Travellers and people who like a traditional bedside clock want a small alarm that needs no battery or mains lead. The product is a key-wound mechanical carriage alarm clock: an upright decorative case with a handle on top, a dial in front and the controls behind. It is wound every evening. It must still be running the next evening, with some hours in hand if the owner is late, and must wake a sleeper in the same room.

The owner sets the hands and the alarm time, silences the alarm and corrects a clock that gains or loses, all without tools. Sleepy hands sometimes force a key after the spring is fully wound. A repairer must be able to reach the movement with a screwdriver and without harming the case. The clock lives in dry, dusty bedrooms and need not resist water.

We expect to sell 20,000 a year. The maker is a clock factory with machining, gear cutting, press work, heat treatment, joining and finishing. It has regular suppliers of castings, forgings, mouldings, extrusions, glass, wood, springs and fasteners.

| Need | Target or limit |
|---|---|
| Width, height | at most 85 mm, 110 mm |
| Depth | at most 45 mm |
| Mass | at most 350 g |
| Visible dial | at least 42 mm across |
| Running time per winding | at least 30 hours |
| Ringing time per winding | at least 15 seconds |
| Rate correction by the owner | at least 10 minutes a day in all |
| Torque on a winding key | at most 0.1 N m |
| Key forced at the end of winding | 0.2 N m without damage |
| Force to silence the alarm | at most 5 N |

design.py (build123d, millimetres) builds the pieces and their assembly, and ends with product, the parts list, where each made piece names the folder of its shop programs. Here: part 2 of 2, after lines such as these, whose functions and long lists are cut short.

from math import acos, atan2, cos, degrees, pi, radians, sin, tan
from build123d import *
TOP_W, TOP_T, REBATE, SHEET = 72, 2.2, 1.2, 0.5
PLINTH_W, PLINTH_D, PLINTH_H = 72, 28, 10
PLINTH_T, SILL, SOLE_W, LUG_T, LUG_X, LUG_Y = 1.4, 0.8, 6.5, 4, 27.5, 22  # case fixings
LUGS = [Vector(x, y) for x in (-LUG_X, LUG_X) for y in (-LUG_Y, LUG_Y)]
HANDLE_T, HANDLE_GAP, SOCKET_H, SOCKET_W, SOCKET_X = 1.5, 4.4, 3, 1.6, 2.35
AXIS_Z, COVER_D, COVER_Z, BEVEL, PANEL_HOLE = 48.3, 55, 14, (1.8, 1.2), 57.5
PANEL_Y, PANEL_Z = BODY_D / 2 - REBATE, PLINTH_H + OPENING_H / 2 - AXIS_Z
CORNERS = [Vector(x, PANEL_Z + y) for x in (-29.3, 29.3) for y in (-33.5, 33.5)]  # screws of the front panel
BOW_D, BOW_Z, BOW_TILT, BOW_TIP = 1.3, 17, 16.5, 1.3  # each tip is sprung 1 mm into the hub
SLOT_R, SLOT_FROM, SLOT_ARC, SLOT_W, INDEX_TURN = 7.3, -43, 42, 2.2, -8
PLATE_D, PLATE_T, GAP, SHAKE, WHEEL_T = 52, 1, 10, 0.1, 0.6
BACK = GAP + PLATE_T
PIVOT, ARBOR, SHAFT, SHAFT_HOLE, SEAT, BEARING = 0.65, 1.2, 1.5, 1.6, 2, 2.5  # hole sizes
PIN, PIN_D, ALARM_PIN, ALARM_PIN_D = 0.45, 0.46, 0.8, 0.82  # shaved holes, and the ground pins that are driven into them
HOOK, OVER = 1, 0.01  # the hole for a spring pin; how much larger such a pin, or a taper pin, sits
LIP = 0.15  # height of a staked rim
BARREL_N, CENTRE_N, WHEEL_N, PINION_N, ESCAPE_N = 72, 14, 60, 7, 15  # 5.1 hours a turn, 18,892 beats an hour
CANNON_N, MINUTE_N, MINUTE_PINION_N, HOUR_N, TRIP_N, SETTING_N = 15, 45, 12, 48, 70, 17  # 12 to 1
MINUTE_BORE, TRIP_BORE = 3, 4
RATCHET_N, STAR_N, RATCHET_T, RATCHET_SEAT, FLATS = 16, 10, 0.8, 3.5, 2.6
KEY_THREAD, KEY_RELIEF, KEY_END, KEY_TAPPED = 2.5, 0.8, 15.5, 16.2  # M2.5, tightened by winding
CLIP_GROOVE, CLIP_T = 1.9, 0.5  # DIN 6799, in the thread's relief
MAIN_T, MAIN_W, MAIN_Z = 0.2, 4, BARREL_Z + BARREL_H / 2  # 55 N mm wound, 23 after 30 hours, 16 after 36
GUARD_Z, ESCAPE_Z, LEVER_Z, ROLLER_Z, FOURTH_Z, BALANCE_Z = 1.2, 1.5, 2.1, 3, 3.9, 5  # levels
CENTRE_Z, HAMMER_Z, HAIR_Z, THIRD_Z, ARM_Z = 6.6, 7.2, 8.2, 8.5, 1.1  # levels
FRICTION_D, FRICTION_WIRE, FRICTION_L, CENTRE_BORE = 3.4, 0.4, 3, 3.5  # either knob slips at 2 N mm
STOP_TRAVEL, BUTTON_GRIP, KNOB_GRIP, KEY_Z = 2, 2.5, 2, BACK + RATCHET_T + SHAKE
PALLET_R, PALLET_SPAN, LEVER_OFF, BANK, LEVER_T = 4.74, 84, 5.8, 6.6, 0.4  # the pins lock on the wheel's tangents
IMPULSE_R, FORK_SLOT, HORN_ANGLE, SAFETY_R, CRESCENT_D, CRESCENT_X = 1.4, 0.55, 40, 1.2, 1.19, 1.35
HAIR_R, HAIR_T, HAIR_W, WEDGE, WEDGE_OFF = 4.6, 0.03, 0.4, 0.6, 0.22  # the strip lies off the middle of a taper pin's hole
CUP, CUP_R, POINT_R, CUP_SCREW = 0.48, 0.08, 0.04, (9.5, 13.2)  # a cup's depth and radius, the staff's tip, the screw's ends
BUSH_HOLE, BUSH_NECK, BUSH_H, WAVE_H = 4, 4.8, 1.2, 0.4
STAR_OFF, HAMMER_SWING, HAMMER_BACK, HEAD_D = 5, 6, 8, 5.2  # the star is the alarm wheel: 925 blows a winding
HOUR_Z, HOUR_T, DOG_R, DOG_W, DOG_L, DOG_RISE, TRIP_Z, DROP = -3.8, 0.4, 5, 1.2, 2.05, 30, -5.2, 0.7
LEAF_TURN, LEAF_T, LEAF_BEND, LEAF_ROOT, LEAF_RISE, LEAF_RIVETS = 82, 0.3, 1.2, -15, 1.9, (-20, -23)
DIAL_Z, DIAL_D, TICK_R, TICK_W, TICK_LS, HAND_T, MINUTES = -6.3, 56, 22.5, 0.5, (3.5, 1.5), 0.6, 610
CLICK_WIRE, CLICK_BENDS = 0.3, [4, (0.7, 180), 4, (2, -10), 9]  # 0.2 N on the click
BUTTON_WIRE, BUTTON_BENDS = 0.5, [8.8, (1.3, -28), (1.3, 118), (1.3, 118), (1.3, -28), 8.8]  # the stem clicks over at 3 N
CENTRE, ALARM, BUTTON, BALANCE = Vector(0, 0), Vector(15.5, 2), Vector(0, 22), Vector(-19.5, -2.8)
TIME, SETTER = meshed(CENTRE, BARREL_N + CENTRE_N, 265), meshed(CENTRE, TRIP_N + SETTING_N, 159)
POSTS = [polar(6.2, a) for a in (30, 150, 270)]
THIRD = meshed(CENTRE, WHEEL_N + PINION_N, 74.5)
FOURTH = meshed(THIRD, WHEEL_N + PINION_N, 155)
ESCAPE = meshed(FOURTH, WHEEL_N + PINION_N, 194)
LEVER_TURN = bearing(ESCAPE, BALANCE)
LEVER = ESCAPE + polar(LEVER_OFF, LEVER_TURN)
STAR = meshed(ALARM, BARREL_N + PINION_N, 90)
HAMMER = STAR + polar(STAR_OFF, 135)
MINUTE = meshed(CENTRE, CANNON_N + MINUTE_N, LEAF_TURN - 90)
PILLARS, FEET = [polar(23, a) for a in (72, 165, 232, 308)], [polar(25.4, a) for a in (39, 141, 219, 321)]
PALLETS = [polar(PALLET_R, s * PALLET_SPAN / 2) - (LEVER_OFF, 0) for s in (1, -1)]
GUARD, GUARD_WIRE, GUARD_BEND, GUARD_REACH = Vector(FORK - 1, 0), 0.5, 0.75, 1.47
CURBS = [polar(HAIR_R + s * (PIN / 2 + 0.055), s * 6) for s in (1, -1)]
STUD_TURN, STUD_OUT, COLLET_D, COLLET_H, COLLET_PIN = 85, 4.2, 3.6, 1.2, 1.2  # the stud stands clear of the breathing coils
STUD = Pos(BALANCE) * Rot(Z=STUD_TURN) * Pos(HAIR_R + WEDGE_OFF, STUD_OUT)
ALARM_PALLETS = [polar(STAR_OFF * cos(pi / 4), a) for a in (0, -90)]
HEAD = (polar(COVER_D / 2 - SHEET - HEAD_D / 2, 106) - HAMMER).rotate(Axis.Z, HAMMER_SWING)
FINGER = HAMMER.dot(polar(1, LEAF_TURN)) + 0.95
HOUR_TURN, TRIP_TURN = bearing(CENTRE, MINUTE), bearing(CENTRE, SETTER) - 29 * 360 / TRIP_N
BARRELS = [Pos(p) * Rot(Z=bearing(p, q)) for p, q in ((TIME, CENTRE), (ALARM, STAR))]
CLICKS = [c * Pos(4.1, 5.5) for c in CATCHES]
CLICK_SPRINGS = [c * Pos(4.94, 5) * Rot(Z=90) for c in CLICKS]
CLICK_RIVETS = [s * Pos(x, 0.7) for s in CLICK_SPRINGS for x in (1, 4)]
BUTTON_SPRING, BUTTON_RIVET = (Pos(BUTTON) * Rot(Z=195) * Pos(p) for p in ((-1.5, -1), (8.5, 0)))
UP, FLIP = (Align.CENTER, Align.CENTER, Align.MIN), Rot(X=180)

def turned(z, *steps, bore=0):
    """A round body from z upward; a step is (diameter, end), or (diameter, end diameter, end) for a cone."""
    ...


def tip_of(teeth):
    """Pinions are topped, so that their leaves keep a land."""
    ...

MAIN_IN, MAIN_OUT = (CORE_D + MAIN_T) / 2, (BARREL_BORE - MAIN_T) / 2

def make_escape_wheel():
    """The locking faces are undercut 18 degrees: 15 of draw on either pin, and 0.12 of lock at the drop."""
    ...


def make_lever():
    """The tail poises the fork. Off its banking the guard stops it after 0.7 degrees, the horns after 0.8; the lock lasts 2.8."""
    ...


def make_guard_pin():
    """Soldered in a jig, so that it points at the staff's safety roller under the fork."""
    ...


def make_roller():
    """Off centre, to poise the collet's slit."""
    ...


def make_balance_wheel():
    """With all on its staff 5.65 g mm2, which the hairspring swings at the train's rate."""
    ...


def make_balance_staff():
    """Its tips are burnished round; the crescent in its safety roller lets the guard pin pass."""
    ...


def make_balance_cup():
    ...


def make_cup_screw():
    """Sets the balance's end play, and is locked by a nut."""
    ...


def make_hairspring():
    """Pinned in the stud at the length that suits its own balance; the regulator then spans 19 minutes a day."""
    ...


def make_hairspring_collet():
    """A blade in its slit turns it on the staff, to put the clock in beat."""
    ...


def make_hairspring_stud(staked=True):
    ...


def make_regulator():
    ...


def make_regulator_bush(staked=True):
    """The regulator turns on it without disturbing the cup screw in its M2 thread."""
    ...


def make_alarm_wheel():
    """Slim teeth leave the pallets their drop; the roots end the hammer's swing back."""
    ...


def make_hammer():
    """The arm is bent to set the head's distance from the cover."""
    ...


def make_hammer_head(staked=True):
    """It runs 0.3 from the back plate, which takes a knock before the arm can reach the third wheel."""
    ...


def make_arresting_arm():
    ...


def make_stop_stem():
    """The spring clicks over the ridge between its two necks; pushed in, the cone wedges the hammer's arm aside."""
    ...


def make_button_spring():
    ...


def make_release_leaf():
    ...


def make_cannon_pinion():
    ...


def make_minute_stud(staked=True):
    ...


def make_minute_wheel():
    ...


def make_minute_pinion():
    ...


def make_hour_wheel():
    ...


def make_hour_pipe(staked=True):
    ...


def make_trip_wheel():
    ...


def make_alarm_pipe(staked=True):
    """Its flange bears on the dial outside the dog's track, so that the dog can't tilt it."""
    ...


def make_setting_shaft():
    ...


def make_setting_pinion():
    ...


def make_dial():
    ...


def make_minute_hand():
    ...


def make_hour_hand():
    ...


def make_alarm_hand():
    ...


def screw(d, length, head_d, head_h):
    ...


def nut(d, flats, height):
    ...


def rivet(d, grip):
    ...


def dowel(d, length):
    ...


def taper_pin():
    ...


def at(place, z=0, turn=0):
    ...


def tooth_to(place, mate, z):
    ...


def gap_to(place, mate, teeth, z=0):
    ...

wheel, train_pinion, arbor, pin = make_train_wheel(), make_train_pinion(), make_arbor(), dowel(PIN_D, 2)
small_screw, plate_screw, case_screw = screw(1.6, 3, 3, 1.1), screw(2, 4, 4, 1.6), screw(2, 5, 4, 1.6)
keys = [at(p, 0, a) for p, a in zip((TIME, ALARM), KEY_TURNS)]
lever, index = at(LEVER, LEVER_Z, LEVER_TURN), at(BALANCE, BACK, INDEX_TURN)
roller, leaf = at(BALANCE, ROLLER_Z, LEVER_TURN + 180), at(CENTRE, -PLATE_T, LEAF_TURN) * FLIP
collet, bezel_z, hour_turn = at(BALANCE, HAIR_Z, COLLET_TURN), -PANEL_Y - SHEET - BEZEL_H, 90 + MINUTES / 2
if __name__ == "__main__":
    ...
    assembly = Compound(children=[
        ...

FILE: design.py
        tooth_to(FOURTH, ESCAPE, FOURTH_Z) * wheel,  # Train wheel-2
        gap_to(ESCAPE, FOURTH, PINION_N, GAP) * FLIP * train_pinion,  # Train pinion-2
        at(ESCAPE, ESCAPE_Z - HOUR_T, LEVER_TURN + 42.6) * make_escape_wheel(),  # Escape wheel-1
        *[at(p) * arbor for p in (LEVER, HAMMER)],  # Arbor
        lever * make_lever(),  # Lever-1
        *[lever * Pos(p) * Pos(Z=LEVER_T) * FLIP * pin for p in PALLETS],  # Pallet pin
        lever * Pos(GUARD) * Pos(Z=LEVER_T) * Rot(Y=90) * Rot(X=90) * make_guard_pin(),  # Guard pin-1
        roller * make_roller(),  # Roller-1
        roller * Pos(IMPULSE_R, 0, LEVER_T) * FLIP * dowel(PIN_D, 1.5),  # Impulse pin-1
        at(BALANCE, 0, LEVER_TURN + 180) * make_balance_staff(),  # Balance staff-1
        at(BALANCE, BALANCE_Z) * make_balance_wheel(),  # Balance wheel-1
        collet * make_hairspring(),  # Hairspring-1
        collet * make_hairspring_collet(),  # Hairspring collet-1
        at(STUD, GAP) * FLIP * make_hairspring_stud(),  # Hairspring stud-1
        *[p * taper_pin() for p in (collet * Pos(COLLET_PIN, -0.3), at(STUD, HAIR_Z, 180) * Pos(Y=-0.3))],  # Taper pin
        at(BALANCE) * make_balance_cup(),  # Balance cup-1
        at(BALANCE) * make_cup_screw(),  # Cup screw-1
        at(BALANCE, BACK + BUSH_H) * nut(2, 4, 1),  # Lock nut-1
        at(BALANCE, BACK) * make_regulator_bush(),  # Regulator bush-1
        index * make_regulator(),  # Regulator-1
        *[index * Pos(p) * Pos(Z=SHEET) * FLIP * dowel(PIN_D, 4) for p in CURBS],  # Curb pin
        at(BALANCE, BACK + SHEET) * turned(0, (6.2, WAVE_H), bore=4.9),  # Wave washer-1
        gap_to(STAR, ALARM, PINION_N) * train_pinion,  # Train pinion-3
        at(STAR, THIRD_Z, 10) * make_alarm_wheel(),  # Alarm wheel-1
        at(HAMMER, HAMMER_Z) * make_hammer(),  # Hammer-1
        at(HAMMER + HEAD, HAMMER_Z + WHEEL_T) * make_hammer_head(),  # Hammer head-1
        *[at(HAMMER + p, HAMMER_Z) * dowel(ALARM_PIN_D, 2) for p in ALARM_PALLETS],  # Alarm pallet
        at(HAMMER, ARM_Z, LEAF_TURN + 90) * make_arresting_arm(),  # Arresting arm-1
        at(BUTTON) * make_stop_stem(),  # Stop stem-1
        at(BUTTON_SPRING, BUTTON_WIRE / 2) * make_button_spring(),  # Button spring-1
        at(BUTTON_RIVET, BUTTON_WIRE) * rivet(2, PLATE_T + BUTTON_WIRE),  # Button rivet-1
        leaf * make_release_leaf(),  # Release leaf-1

        *[leaf * Pos(x, 0, LEAF_T) * rivet(1, PLATE_T + LEAF_T) for x in LEAF_RIVETS],  # Rivet
        *[at(p, BACK + CLICK_WIRE) * rivet(1, PLATE_T + CLICK_WIRE) for p in CLICK_RIVETS],  # Rivet
        gap_to(CENTRE, MINUTE, CANNON_N, -PLATE_T - SHAKE) * FLIP * make_cannon_pinion(),  # Cannon pinion-1
        at(MINUTE, -PLATE_T) * FLIP * make_minute_stud(),  # Minute stud-1
        gap_to(MINUTE, CENTRE, MINUTE_PINION_N, -PLATE_T - SHAKE) * FLIP * make_minute_pinion(),  # Minute pinion-1
        tooth_to(MINUTE, CENTRE, -PLATE_T - SHAKE - 1) * make_minute_wheel(),  # Minute wheel-1

        at(CENTRE, HOUR_Z, HOUR_TURN) * FLIP * make_hour_wheel(),  # Hour wheel-1
        at(CENTRE, HOUR_Z) * FLIP * make_hour_pipe(),  # Hour pipe-1
        at(CENTRE, TRIP_Z - WHEEL_T, TRIP_TURN) * make_trip_wheel(),  # Trip wheel-1
        at(CENTRE, TRIP_Z - WHEEL_T) * FLIP * make_alarm_pipe(),  # Alarm pipe-1
        at(SETTER) * make_setting_shaft(),  # Setting shaft-1
        gap_to(SETTER, CENTRE, SETTING_N, -PLATE_T) * FLIP * make_setting_pinion(),  # Setting pinion-1
        at(CENTRE, DIAL_Z) * FLIP * make_dial(),  # Dial-1
        at(CENTRE, -7.8, hour_turn + TRIP_TURN - HOUR_TURN) * make_alarm_hand(),  # Alarm hand-1
        at(CENTRE, -9.2, hour_turn) * make_hour_hand(),  # Hour hand-1
        at(CENTRE, -11, 90 + 6 * MINUTES) * make_minute_hand(),  # Minute hand-1
        *[at(p, COVER_Z) * small_screw for p in POSTS],  # Slotted screw
        *[at(p, DIAL_Z - SHEET) * FLIP * small_screw for p in FEET],  # Slotted screw
        *[at(p, -PANEL_Y - SHEET) * FLIP * screw(1.6, 4, 3, 1.1) for p in CORNERS],  # Panel screw
        *[at(p, BACK) * plate_screw for p in PILLARS],  # Plate screw
        *[at(p, -PLATE_T) * FLIP * case_screw for p in LUGS],  # Case screw
        *[Pos(x, 0, PLINTH_H - PLINTH_T) * FLIP * case_screw for x in (-LUG_X, LUG_X)],  # Case screw
    ])

    def made(names, material, finish, **more):
        return {n: {"folder": n.lower().replace(" ", "_"), "material": material, "finish": finish, **more} for n in names.split(", ")}

    def thread(male, d, start, end):
        return [{"male": male, "d": d, "pitch": {1.6: 0.35, 2: 0.4, 2.5: 0.45}[d], "from": [0, 0, start], "to": [0, 0, end]}]

    def true_to(zone, *places, **more):
        return [{"at": p + (0, 0, WHEEL_T / 2), "position": zone, **more} for p in places]

    def copies(names):
        """'Lever, Pin-1-2' stands for Lever-1, Pin-1 and Pin-2."""
        return [f"{name}-{k}" for name, *ks in (n.split("-") for n in names.split(", ")) for k in ks or [1]]

    def join(how, holder, names):
        return [[c, *copies(holder), how] for c in copies(names)]

    def hinge(name, place, on="frame", **more):
        return {"name": name, "type": "hinge", "on": on, "moves": name, "at": at(place).position, "axis": REAR, **more}

    def mesh(follows, drive, between, teeth, driver_teeth):
        return {"follows": follows, "drive": drive, "ratio": -driver_teeth / teeth, "between": copies(between)}

    def put(names, way=None, travel=15, **more):
        return {"put": [names] if names[0] == "@" else copies(names), **({"from": way, "travel": travel} if way else {}), **more}

    def group(name, *steps):
        return {"group": name, "steps": list(steps)}

    REAR, FRONT, ABOVE, BELOW = [0, -1, 0], [0, 1, 0], [0, 0, 1], [0, 0, -1]
    SIDES = [(1, "time", TIME), (2, "alarm", ALARM)]
    AXLES = CENTRE, TIME, THIRD, FOURTH, ESCAPE, ALARM, STAR, SETTER
    RELEASE = 12 * (TRIP_TURN - HOUR_TURN + 3)  # turn of the hands that lets the alarm off
    product = {
        "name": "Key-wound carriage alarm clock",
        "yearly": 20000,
        "pieces": {
            **made("Plinth, Frame", "zinc", "brass"),
            **made("Top panel, Side panel, Face panel, Front panel", "brass C260", "#8c1c10 paint"),
            **made("Dial", "brass C260", "#efe6cc paint"),
            **made("Minute hand, Hour hand", "brass C260", "black paint"),
            **made("Window", "acrylic", "clear"),
            **made("Handle, Cover, Guard pin, Front plate, Back plate, Centre wheel, Train wheel, Escape wheel, Lever, Roller, "
                   "Balance wheel, Alarm wheel, Minute wheel, Hour wheel, Trip wheel, Alarm hand, Hairspring collet", "brass C260", "brass"),
            **made("Knob, Stop button, Barrel, Barrel lid, Collar, "
                   "Cannon pinion, Minute pinion, Setting pinion, Handle boss", "brass C360", "brass"),
            **made("Pillar, Cover post, Dial foot, Hour pipe, Alarm pipe, Click stud, Barrel hook, Hammer head, Hairspring stud, Bezel",
                   "brass C260", "brass", set=True),
            **made("Regulator bush", "brass C260", "brass", set=True, threads=thread(False, 2, -PLATE_T - LIP, BUSH_H)),
            **made("Key hub", "brass C360", "brass", threads=thread(False, KEY_THREAD, KEY_Z + CLIP_T, KEY_TAPPED)),
            **made("Key bow", "spring steel", "brass"),
            **made("Winding arbor", "alloy steel 42CrMo4", "steel", threads=thread(True, KEY_THREAD, KEY_Z + KEY_RELIEF, KEY_END)),
            **made("Cup screw", "case-hardening steel 16MnCr5", "steel", threads=thread(True, 2, *CUP_SCREW)),
            **made("Centre arbor, Setting shaft, Stop stem, Train pinion, Fourth pinion, Arbor, Balance staff, "
                   "Ratchet, Click", "steel C45", "steel"),
            **made("Centre pinion, Minute stud", "stainless steel 304", "steel", set=True),
            **made("Balance cup", "case-hardening steel 16MnCr5", "steel"),
            **made("Regulator, Arresting arm", "steel DC01", "nickel"),
            **made("Hammer", "steel C45", "nickel"),
            **made("Click spring, Button spring, Release leaf", "spring steel", "steel", flexible=True),
            **made("Friction spring", "spring steel", "steel"),
            "Mainspring": {"bought": f"hole-end clock mainspring {MAIN_W} x {MAIN_T} x 630", "material": "spring steel", "finish": "steel",
                           "grams": 4, "flexible": True},
            "Hairspring": {"bought": f"hairspring {HAIR_T} x {HAIR_W}", "finish": "steel", "grams": 0.013, "flexible": True,
                           "material": "spring steel"},
            "Taper pin": {"bought": f"clock taper pin {WEDGE} x 2.2, flatted", "material": "brass", "finish": "brass"},
            **{n: {"bought": f"slotted round-head screw M1.6x{length}", "material": "brass", "finish": "brass",
                   "threads": thread(True, 1.6, 0, -length)} for n, length in (("Slotted screw", 3), ("Panel screw", 4))},
            "Wave washer": {"bought": "wave spring washer 4.9 x 6.2 x 0.15, 9 N", "material": "spring steel", "finish": "steel", "flexible": True},
            **{n: {"bought": f"hardened and ground steel pin {d} h5 x {length}", "material": "steel", "finish": "steel"} for n, d, length in (
                ("Pallet pin", PIN_D, 2), ("Impulse pin", PIN_D, 1.5), ("Curb pin", PIN_D, 4), ("Alarm pallet", ALARM_PIN_D, 2))},
            "Arbor hook": {"bought": f"spring pin ISO 8752 {HOOK} x 4", "material": "spring steel", "finish": "steel"},
            **{n: {"bought": size} for n, size in {
                "Plate screw": "ISO7045 M2x4", "Case screw": "ISO7045 M2x5", "Nut": "ISO4032 M3", "Spring washer": "DIN137 M3",
                "Lock nut": "ISO4035 M2", "Rivet": "RIVET 1x1.3", "Button rivet": "RIVET 2x1.5", "Ratchet clip": "DIN6799 1.9"}.items()}},
        "bodies": {body: copies(names) for body, names in {
            "frame": "Frame",
            **{f"{s} key": f"Winding arbor-{k}, Arbor hook-{k}, Ratchet-{k}, Ratchet clip-{k}, Key hub-{k}" for k, s, _ in SIDES},
            **{f"{s} barrel": f"Barrel-{k}, Barrel lid-{k}, Barrel hook-{k}" for k, s, _ in SIDES},
            **{f"{s} bow": f"Key bow-{k}" for k, s, _ in SIDES},
            **{f"{s} click": f"Click-{k}" for k, s, _ in SIDES},
            "centre": "Centre pinion, Centre wheel",
            "third": "Train pinion-1, Train wheel-1",
            "fourth": "Fourth pinion, Train wheel-2",
            "escape": "Train pinion-2, Escape wheel",
            "lever": "Arbor-1, Lever, Pallet pin-1-2, Guard pin",
            "balance": "Balance staff, Balance wheel, Roller, Impulse pin, Hairspring collet, Taper pin-1",
            "regulator": "Regulator, Curb pin-1-2",
            "hands": "Centre arbor, Collar, Friction spring-1, Cannon pinion, Minute hand, Knob-1",
            "minute": "Minute pinion, Minute wheel",
            "hour": "Hour wheel, Hour pipe, Hour hand",
            "trip": "Trip wheel, Alarm pipe, Alarm hand",
            "setter": "Setting shaft, Setting pinion, Friction spring-2, Knob-2",
            "alarm wheel": "Train pinion-3, Alarm wheel",
            "hammer": "Arbor-2, Hammer, Hammer head, Alarm pallet-1-2, Arresting arm",
            "button": "Stop stem, Stop button"}.items()},
        "joins": [
            *join("glue", "Frame", "Top panel, Side panel-1-2, Face panel"),
            *join("stake", "Front panel", "Bezel"),
            *join("solder", "Handle boss", "Handle"), *join("solder", "Lever", "Guard pin"),
            *join("stake", "Front plate", "Pillar-1-2-3-4, Dial foot-1-2-3-4, Minute stud"),
            *join("stake", "Back plate", "Cover post-1-2-3, Click stud-1-2, Regulator bush, Hairspring stud"),
            *join("stake", "Hammer", "Hammer head"), *join("stake", "Centre wheel", "Centre pinion"),
            *join("stake", "Hour wheel", "Hour pipe"), *join("stake", "Trip wheel", "Alarm pipe"),
            *join("press", "Front plate", "Balance cup"),
            *join("press", "Hairspring", "Hairspring collet, Hairspring stud"),  # wedged by the taper pins
            *[j for holder, names in {  # slit, and pushed on by hand
                "Centre arbor": "Minute hand, Knob-1", "Setting shaft": "Knob-2", "Hour pipe": "Hour hand", "Alarm pipe": "Alarm hand",
                "Balance staff": "Hairspring collet"}.items() for j in join("press", holder, names)],
            *[j for k in (1, 2) for j in join("press", f"Barrel-{k}", f"Barrel lid-{k}") + join("stake", f"Barrel-{k}", f"Barrel hook-{k}")
              + join("press", f"Winding arbor-{k}", f"Arbor hook-{k}")],
            *[j for holder, names in {
                "Centre arbor": "Collar, Cannon pinion",
                "Train pinion-1": "Train wheel-1", "Fourth pinion": "Train wheel-2", "Train pinion-2": "Escape wheel",
                "Lever": "Arbor-1, Pallet pin-1-2", "Balance staff": "Balance wheel, Roller", "Roller": "Impulse pin",
                "Regulator": "Curb pin-1-2", "Train pinion-3": "Alarm wheel", "Arbor-2": "Hammer, Arresting arm",
                "Hammer": "Alarm pallet-1-2", "Stop stem": "Stop button", "Minute pinion": "Minute wheel",
                "Hairspring collet": "Taper pin-1", "Hairspring stud": "Taper pin-2",
                "Setting shaft": "Setting pinion"}.items() for j in join("press", holder, names)]],
        "joints": [
            *[j for k, s, place in SIDES for j in (
                hinge(f"{s} key", place, after={f"{s} bow": 90 + BOW_TILT}),  # clockwise only, and 9 turns ahead of its barrel at most
                hinge(f"{s} bow", place + (0, 0, BOW_Z), f"{s} key", axis=keys[k - 1].x_axis.direction, range=[0, 180 + 2 * BOW_TILT],
                      holds_by=copies(f"Key bow-{k}, Key hub-{k}")),  # a screw head or a knob stops it sooner at some turns of the key
                hinge(f"{s} barrel", place),
                hinge(f"{s} click", CLICKS[k - 1], range=[-1, 12]))],
            hinge("centre", CENTRE), hinge("third", THIRD), hinge("fourth", FOURTH), hinge("escape", ESCAPE),
            hinge("lever", LEVER, range=[-BANK, BANK]),
            hinge("balance", BALANCE + (0, 0, HAIR_Z), range=[-270, 270], flexes="Hairspring-1"),
            hinge("regulator", BALANCE, range=[SLOT_FROM - INDEX_TURN - 2, SLOT_FROM + SLOT_ARC - INDEX_TURN + 2],
                  holds_by=copies("Wave washer, Regulator")),
            hinge("hands", CENTRE, "centre", holds_by=copies("Friction spring-1, Centre pinion")),
            hinge("minute", MINUTE),
            hinge("hour", CENTRE, type="turn-slide", range={"slide": [-DROP, 0.1]}),
            hinge("setter", SETTER, holds_by=copies("Friction spring-2, Front plate")),
            hinge("trip", CENTRE), hinge("alarm wheel", STAR),
            hinge("hammer", HAMMER, range=[-HAMMER_SWING, HAMMER_BACK], after={"hands": RELEASE}),
            hinge("button", BUTTON, type="slide", range=[-STOP_TRAVEL, 0], holds_by=copies("Button spring, Stop stem"))],
        "limbs": [{"name": "leaf", "of": "Release leaf-1", "box": [[LEAF_ROOT, -3, -4], [FINGER + 1, 3, 3]],
                   "at": (leaf * Pos(LEAF_ROOT, 0, LEAF_RISE)).position, "axis": -leaf.y_axis.direction, "range": [-0.5, 3.5]}],
        "stops": [{"joint": "button", "at": -STOP_TRAVEL, "between": copies("Stop button, Back plate")},
                  {"joint": "button", "at": 0, "between": copies("Stop stem, Back plate")},
                  {"joint": "hammer", "at": -HAMMER_SWING, "between": copies("Hammer head, Cover")}],
        "couples": [
            # The barrels drive; each train is listed from the wheel that lets it run
            mesh("fourth", "escape", "Train wheel-2, Train pinion-2", WHEEL_N, PINION_N),
            mesh("third", "fourth", "Train wheel-1, Fourth pinion", WHEEL_N, PINION_N),
            mesh("centre", "third", "Centre wheel, Train pinion-1", WHEEL_N, PINION_N),
            mesh("time barrel", "centre", "Barrel-1, Centre pinion", BARREL_N, CENTRE_N),
            mesh("alarm barrel", "alarm wheel", "Barrel-2, Train pinion-3", BARREL_N, PINION_N),
            mesh("minute", "hands", "Minute wheel, Cannon pinion", MINUTE_N, CANNON_N),  # it follows the centre wheel too
            mesh("hour.turn", "minute", "Hour wheel, Minute pinion", HOUR_N, MINUTE_PINION_N),
            mesh("trip", "setter", "Trip wheel, Setting pinion", TRIP_N, SETTING_N)],
        "followers": [
            *[{"joint": f"{s} click", "between": copies(f"Click-{k}, Ratchet-{k}"), "toward": -1} for k, s, _ in SIDES],
            {"joint": "lever", "between": copies("Lever, Impulse pin"), "pushed": True},
            {"joint": "escape", "between": copies("Escape wheel, Pallet pin-1-2"), "toward": -1, "runs_on": 360 / ESCAPE_N},
            {"joint": "hour.slide", "between": copies("Hour wheel, Trip wheel"), "toward": -1},
            {"joint": "leaf", "between": ["leaf", "Hour pipe-1"], "toward": 1},
            {"joint": "alarm wheel", "between": copies("Alarm wheel, Alarm pallet-1-2"), "toward": 1, "runs_on": 360 / STAR_N}],
        "springs": [
            *[{"copy": f"Mainspring-{k}", "from": [f"{s} key", at(BARRELS[k - 1] * Pos(Y=MAIN_IN), MAIN_Z).position],
               "to": [f"{s} barrel", at(BARRELS[k - 1] * Pos(Y=MAIN_OUT), MAIN_Z).position]} for k, s, _ in SIDES],
            *[{"copy": f"Click spring-{k}", "from": ["frame", at(CLICK_SPRINGS[k - 1], BACK + CLICK_WIRE / 2).position],
               "to": [f"{s} click", at(CLICKS[k - 1] * Pos(1.95, -4.2), BACK + CLICK_WIRE / 2).position]} for k, s, _ in SIDES]],
        "order": [
            *[group(f"{s} barrel", put(f"Barrel-{k}"), put(f"Barrel hook-{k}", path=[at(BARRELS[k - 1]).y_axis.direction * -3, [0, 8, 0]]),
                    group(f"{s} arbor", put(f"Winding arbor-{k}"), put(f"Arbor hook-{k}", at(BARRELS[k - 1]).y_axis.direction, 6)),
                    put(f"@{s} arbor", FRONT), put(f"Mainspring-{k}", in_place="wound"), put(f"Barrel lid-{k}", FRONT)) for k, s, _ in SIDES],
            group("escape", put("Train pinion-2"), put("Escape wheel", FRONT)),
            group("lever", put("Lever"), put("Guard pin", FRONT), put("Pallet pin-1-2, Arbor-1", REAR)),
            group("roller", put("Roller"), put("Impulse pin", REAR)),
            group("hairspring", put("Hairspring collet"), put("Hairspring", in_place="threaded"), put("Taper pin-1", -collet.y_axis.direction, 8)),
            group("balance", put("Balance staff"), *[put(n, REAR) for n in ("@roller", "Balance wheel", "@hairspring")]),
            group("fourth", put("Fourth pinion"), put("Train wheel-2", FRONT)),
            group("third", put("Train pinion-1"), put("Train wheel-1", REAR)),
            group("centre wheel", put("Centre pinion"), put("Centre wheel", REAR)),
            group("setter", put("Setting shaft"), put("Friction spring-2", FRONT)),
            group("hammer", put("Hammer"), put("Hammer head", REAR), put("Alarm pallet-1-2, Arbor-2", FRONT), put("Arresting arm", FRONT)),
            group("alarm wheel", put("Train pinion-3"), put("Alarm wheel", REAR)),
            group("regulator", put("Regulator"), put("Curb pin-1-2", REAR)),
            group("back plate", put("Back plate"), *[put(n, REAR) for n in (
                "Cover post-1-2-3", "Click-1-2", "Click stud-1-2", "Click spring-1-2", "Rivet-3-4-5-6", "@regulator", "Wave washer",
                "Regulator bush")], put("Hairspring stud", FRONT)),
            group("minute", put("Minute pinion"), put("Minute wheel", REAR)),
            group("hour", put("Hour wheel"), put("Hour pipe", REAR)),
            group("trip", put("Trip wheel"), put("Alarm pipe", FRONT)),
            group("movement", put("Front plate"), put("Centre arbor", REAR, 30), put("Cannon pinion", FRONT), put("Release leaf", FRONT),
                  put("Rivet-1-2, Dial foot-1-2-3-4, Minute stud", FRONT),
                  *[put(n, REAR, 30) for n in (
                      "Button spring", "Button rivet, Pillar-1-2-3-4, Balance cup", "@time barrel", "@alarm barrel", "@escape", "@lever")],
                  put("@balance", path=[lever.x_axis.direction * 0.35 + (0, -0.45, 0), [0, -30, 0]]),  # the safety roller goes under the horns
                  *[put(n, REAR, 30) for n in (
                      "@setter", "@fourth", "Friction spring-1", "@centre wheel", "Collar", "@hammer", "@third", "@alarm wheel", "Stop stem",
                      "@back plate", "Plate screw-1-2-3-4", "Cup screw", "Lock nut", "Ratchet-1-2")],
                  # The hairspring's free end is now fed between the curb pins and through the stud, and pinned
                  put("Taper pin-2", at(STUD).y_axis.direction, 8),
                  *[put(f"Ratchet clip-{k}", -at(BARRELS[k - 1]).x_axis.direction, 4) for k in (1, 2)],
                  put("Setting pinion", FRONT), put("Stop button", REAR),  # pressed while their shafts can still stand on an anvil
                  *[put(n, FRONT) for n in ("@minute", "@hour", "@trip", "Dial", "Slotted screw-4-5-6-7", "Alarm hand", "Hour hand", "Minute hand")],
                  put("Cover", REAR, 20), put("Slotted screw-1-2-3", REAR), put("Knob-1-2", REAR)),
            group("handle", put("Handle"), put("Handle boss", path=[[0, 0, SOCKET_H + 0.6], [0, -8, 0]])),
            group("front", put("Bezel"), put("Window", REAR), put("Front panel", REAR)),
            put("Frame"), put("Top panel", ABOVE), put("@handle", ABOVE),
            *[put(n, path=[[0, 0, -6], [0, -20, 0]]) for n in ("Spring washer", "Nut")],
            put("Plinth", BELOW), put("Case screw-5-6", BELOW), put("@movement", FRONT, 40), put("Case screw-1-2-3-4", FRONT, 20),
            put("Side panel-1", [1, 0, 0]), put("Side panel-2", [-1, 0, 0]), put("@front", FRONT), put("Panel screw-1-2-3-4", FRONT),
            put("Face panel", REAR), put("Key hub-1-2", REAR), put("Key bow-1-2", in_place="opened")],
        "show": [
            {"move": {"alarm bow": 90 + BOW_TILT}, "seconds": 0.5},
            {"move": {"alarm key": -360, "balance": 200}, "seconds": 1.2},
            {"move": {"alarm bow": 0, "balance": -200}, "seconds": 0.5},
            {"move": {"hands": RELEASE, "balance": 200}, "seconds": 1.5},
            *[{"move": {"hammer": a, "balance": 30 * a}, "seconds": 0.2} for a in (-HAMMER_SWING, HAMMER_SWING) * 3 + (0,)],
            {"move": {"button": -STOP_TRAVEL, "balance": 0}, "seconds": 0.6}],
        "tolerances": {name: {"features": features} for name, features in {
            # The depths of the gears: one jig sizes all bearings of a plate, and each wheel is hobbed on its reamed bore
            "Front plate": true_to(0.05, MINUTE, *AXLES), "Back plate": true_to(0.05, *AXLES),
            **{n: true_to(0.04, CENTRE, d=bore) + true_to(0.06, CENTRE, d=2 * tip_of(teeth)) for n, bore, teeth in (
                ("Centre wheel", CENTRE_BORE, WHEEL_N), ("Minute wheel", MINUTE_BORE, MINUTE_N), ("Trip wheel", TRIP_BORE, TRIP_N))},
            "Hour pipe": true_to(0.03, CENTRE, d=SHAFT, size="H9")}.items()},
        "spec": {"size": [76, None, 98], "loads": [{"joint": f"{s} key", "newton_metres": 0.25} for _, s, _ in SIDES]},
    }
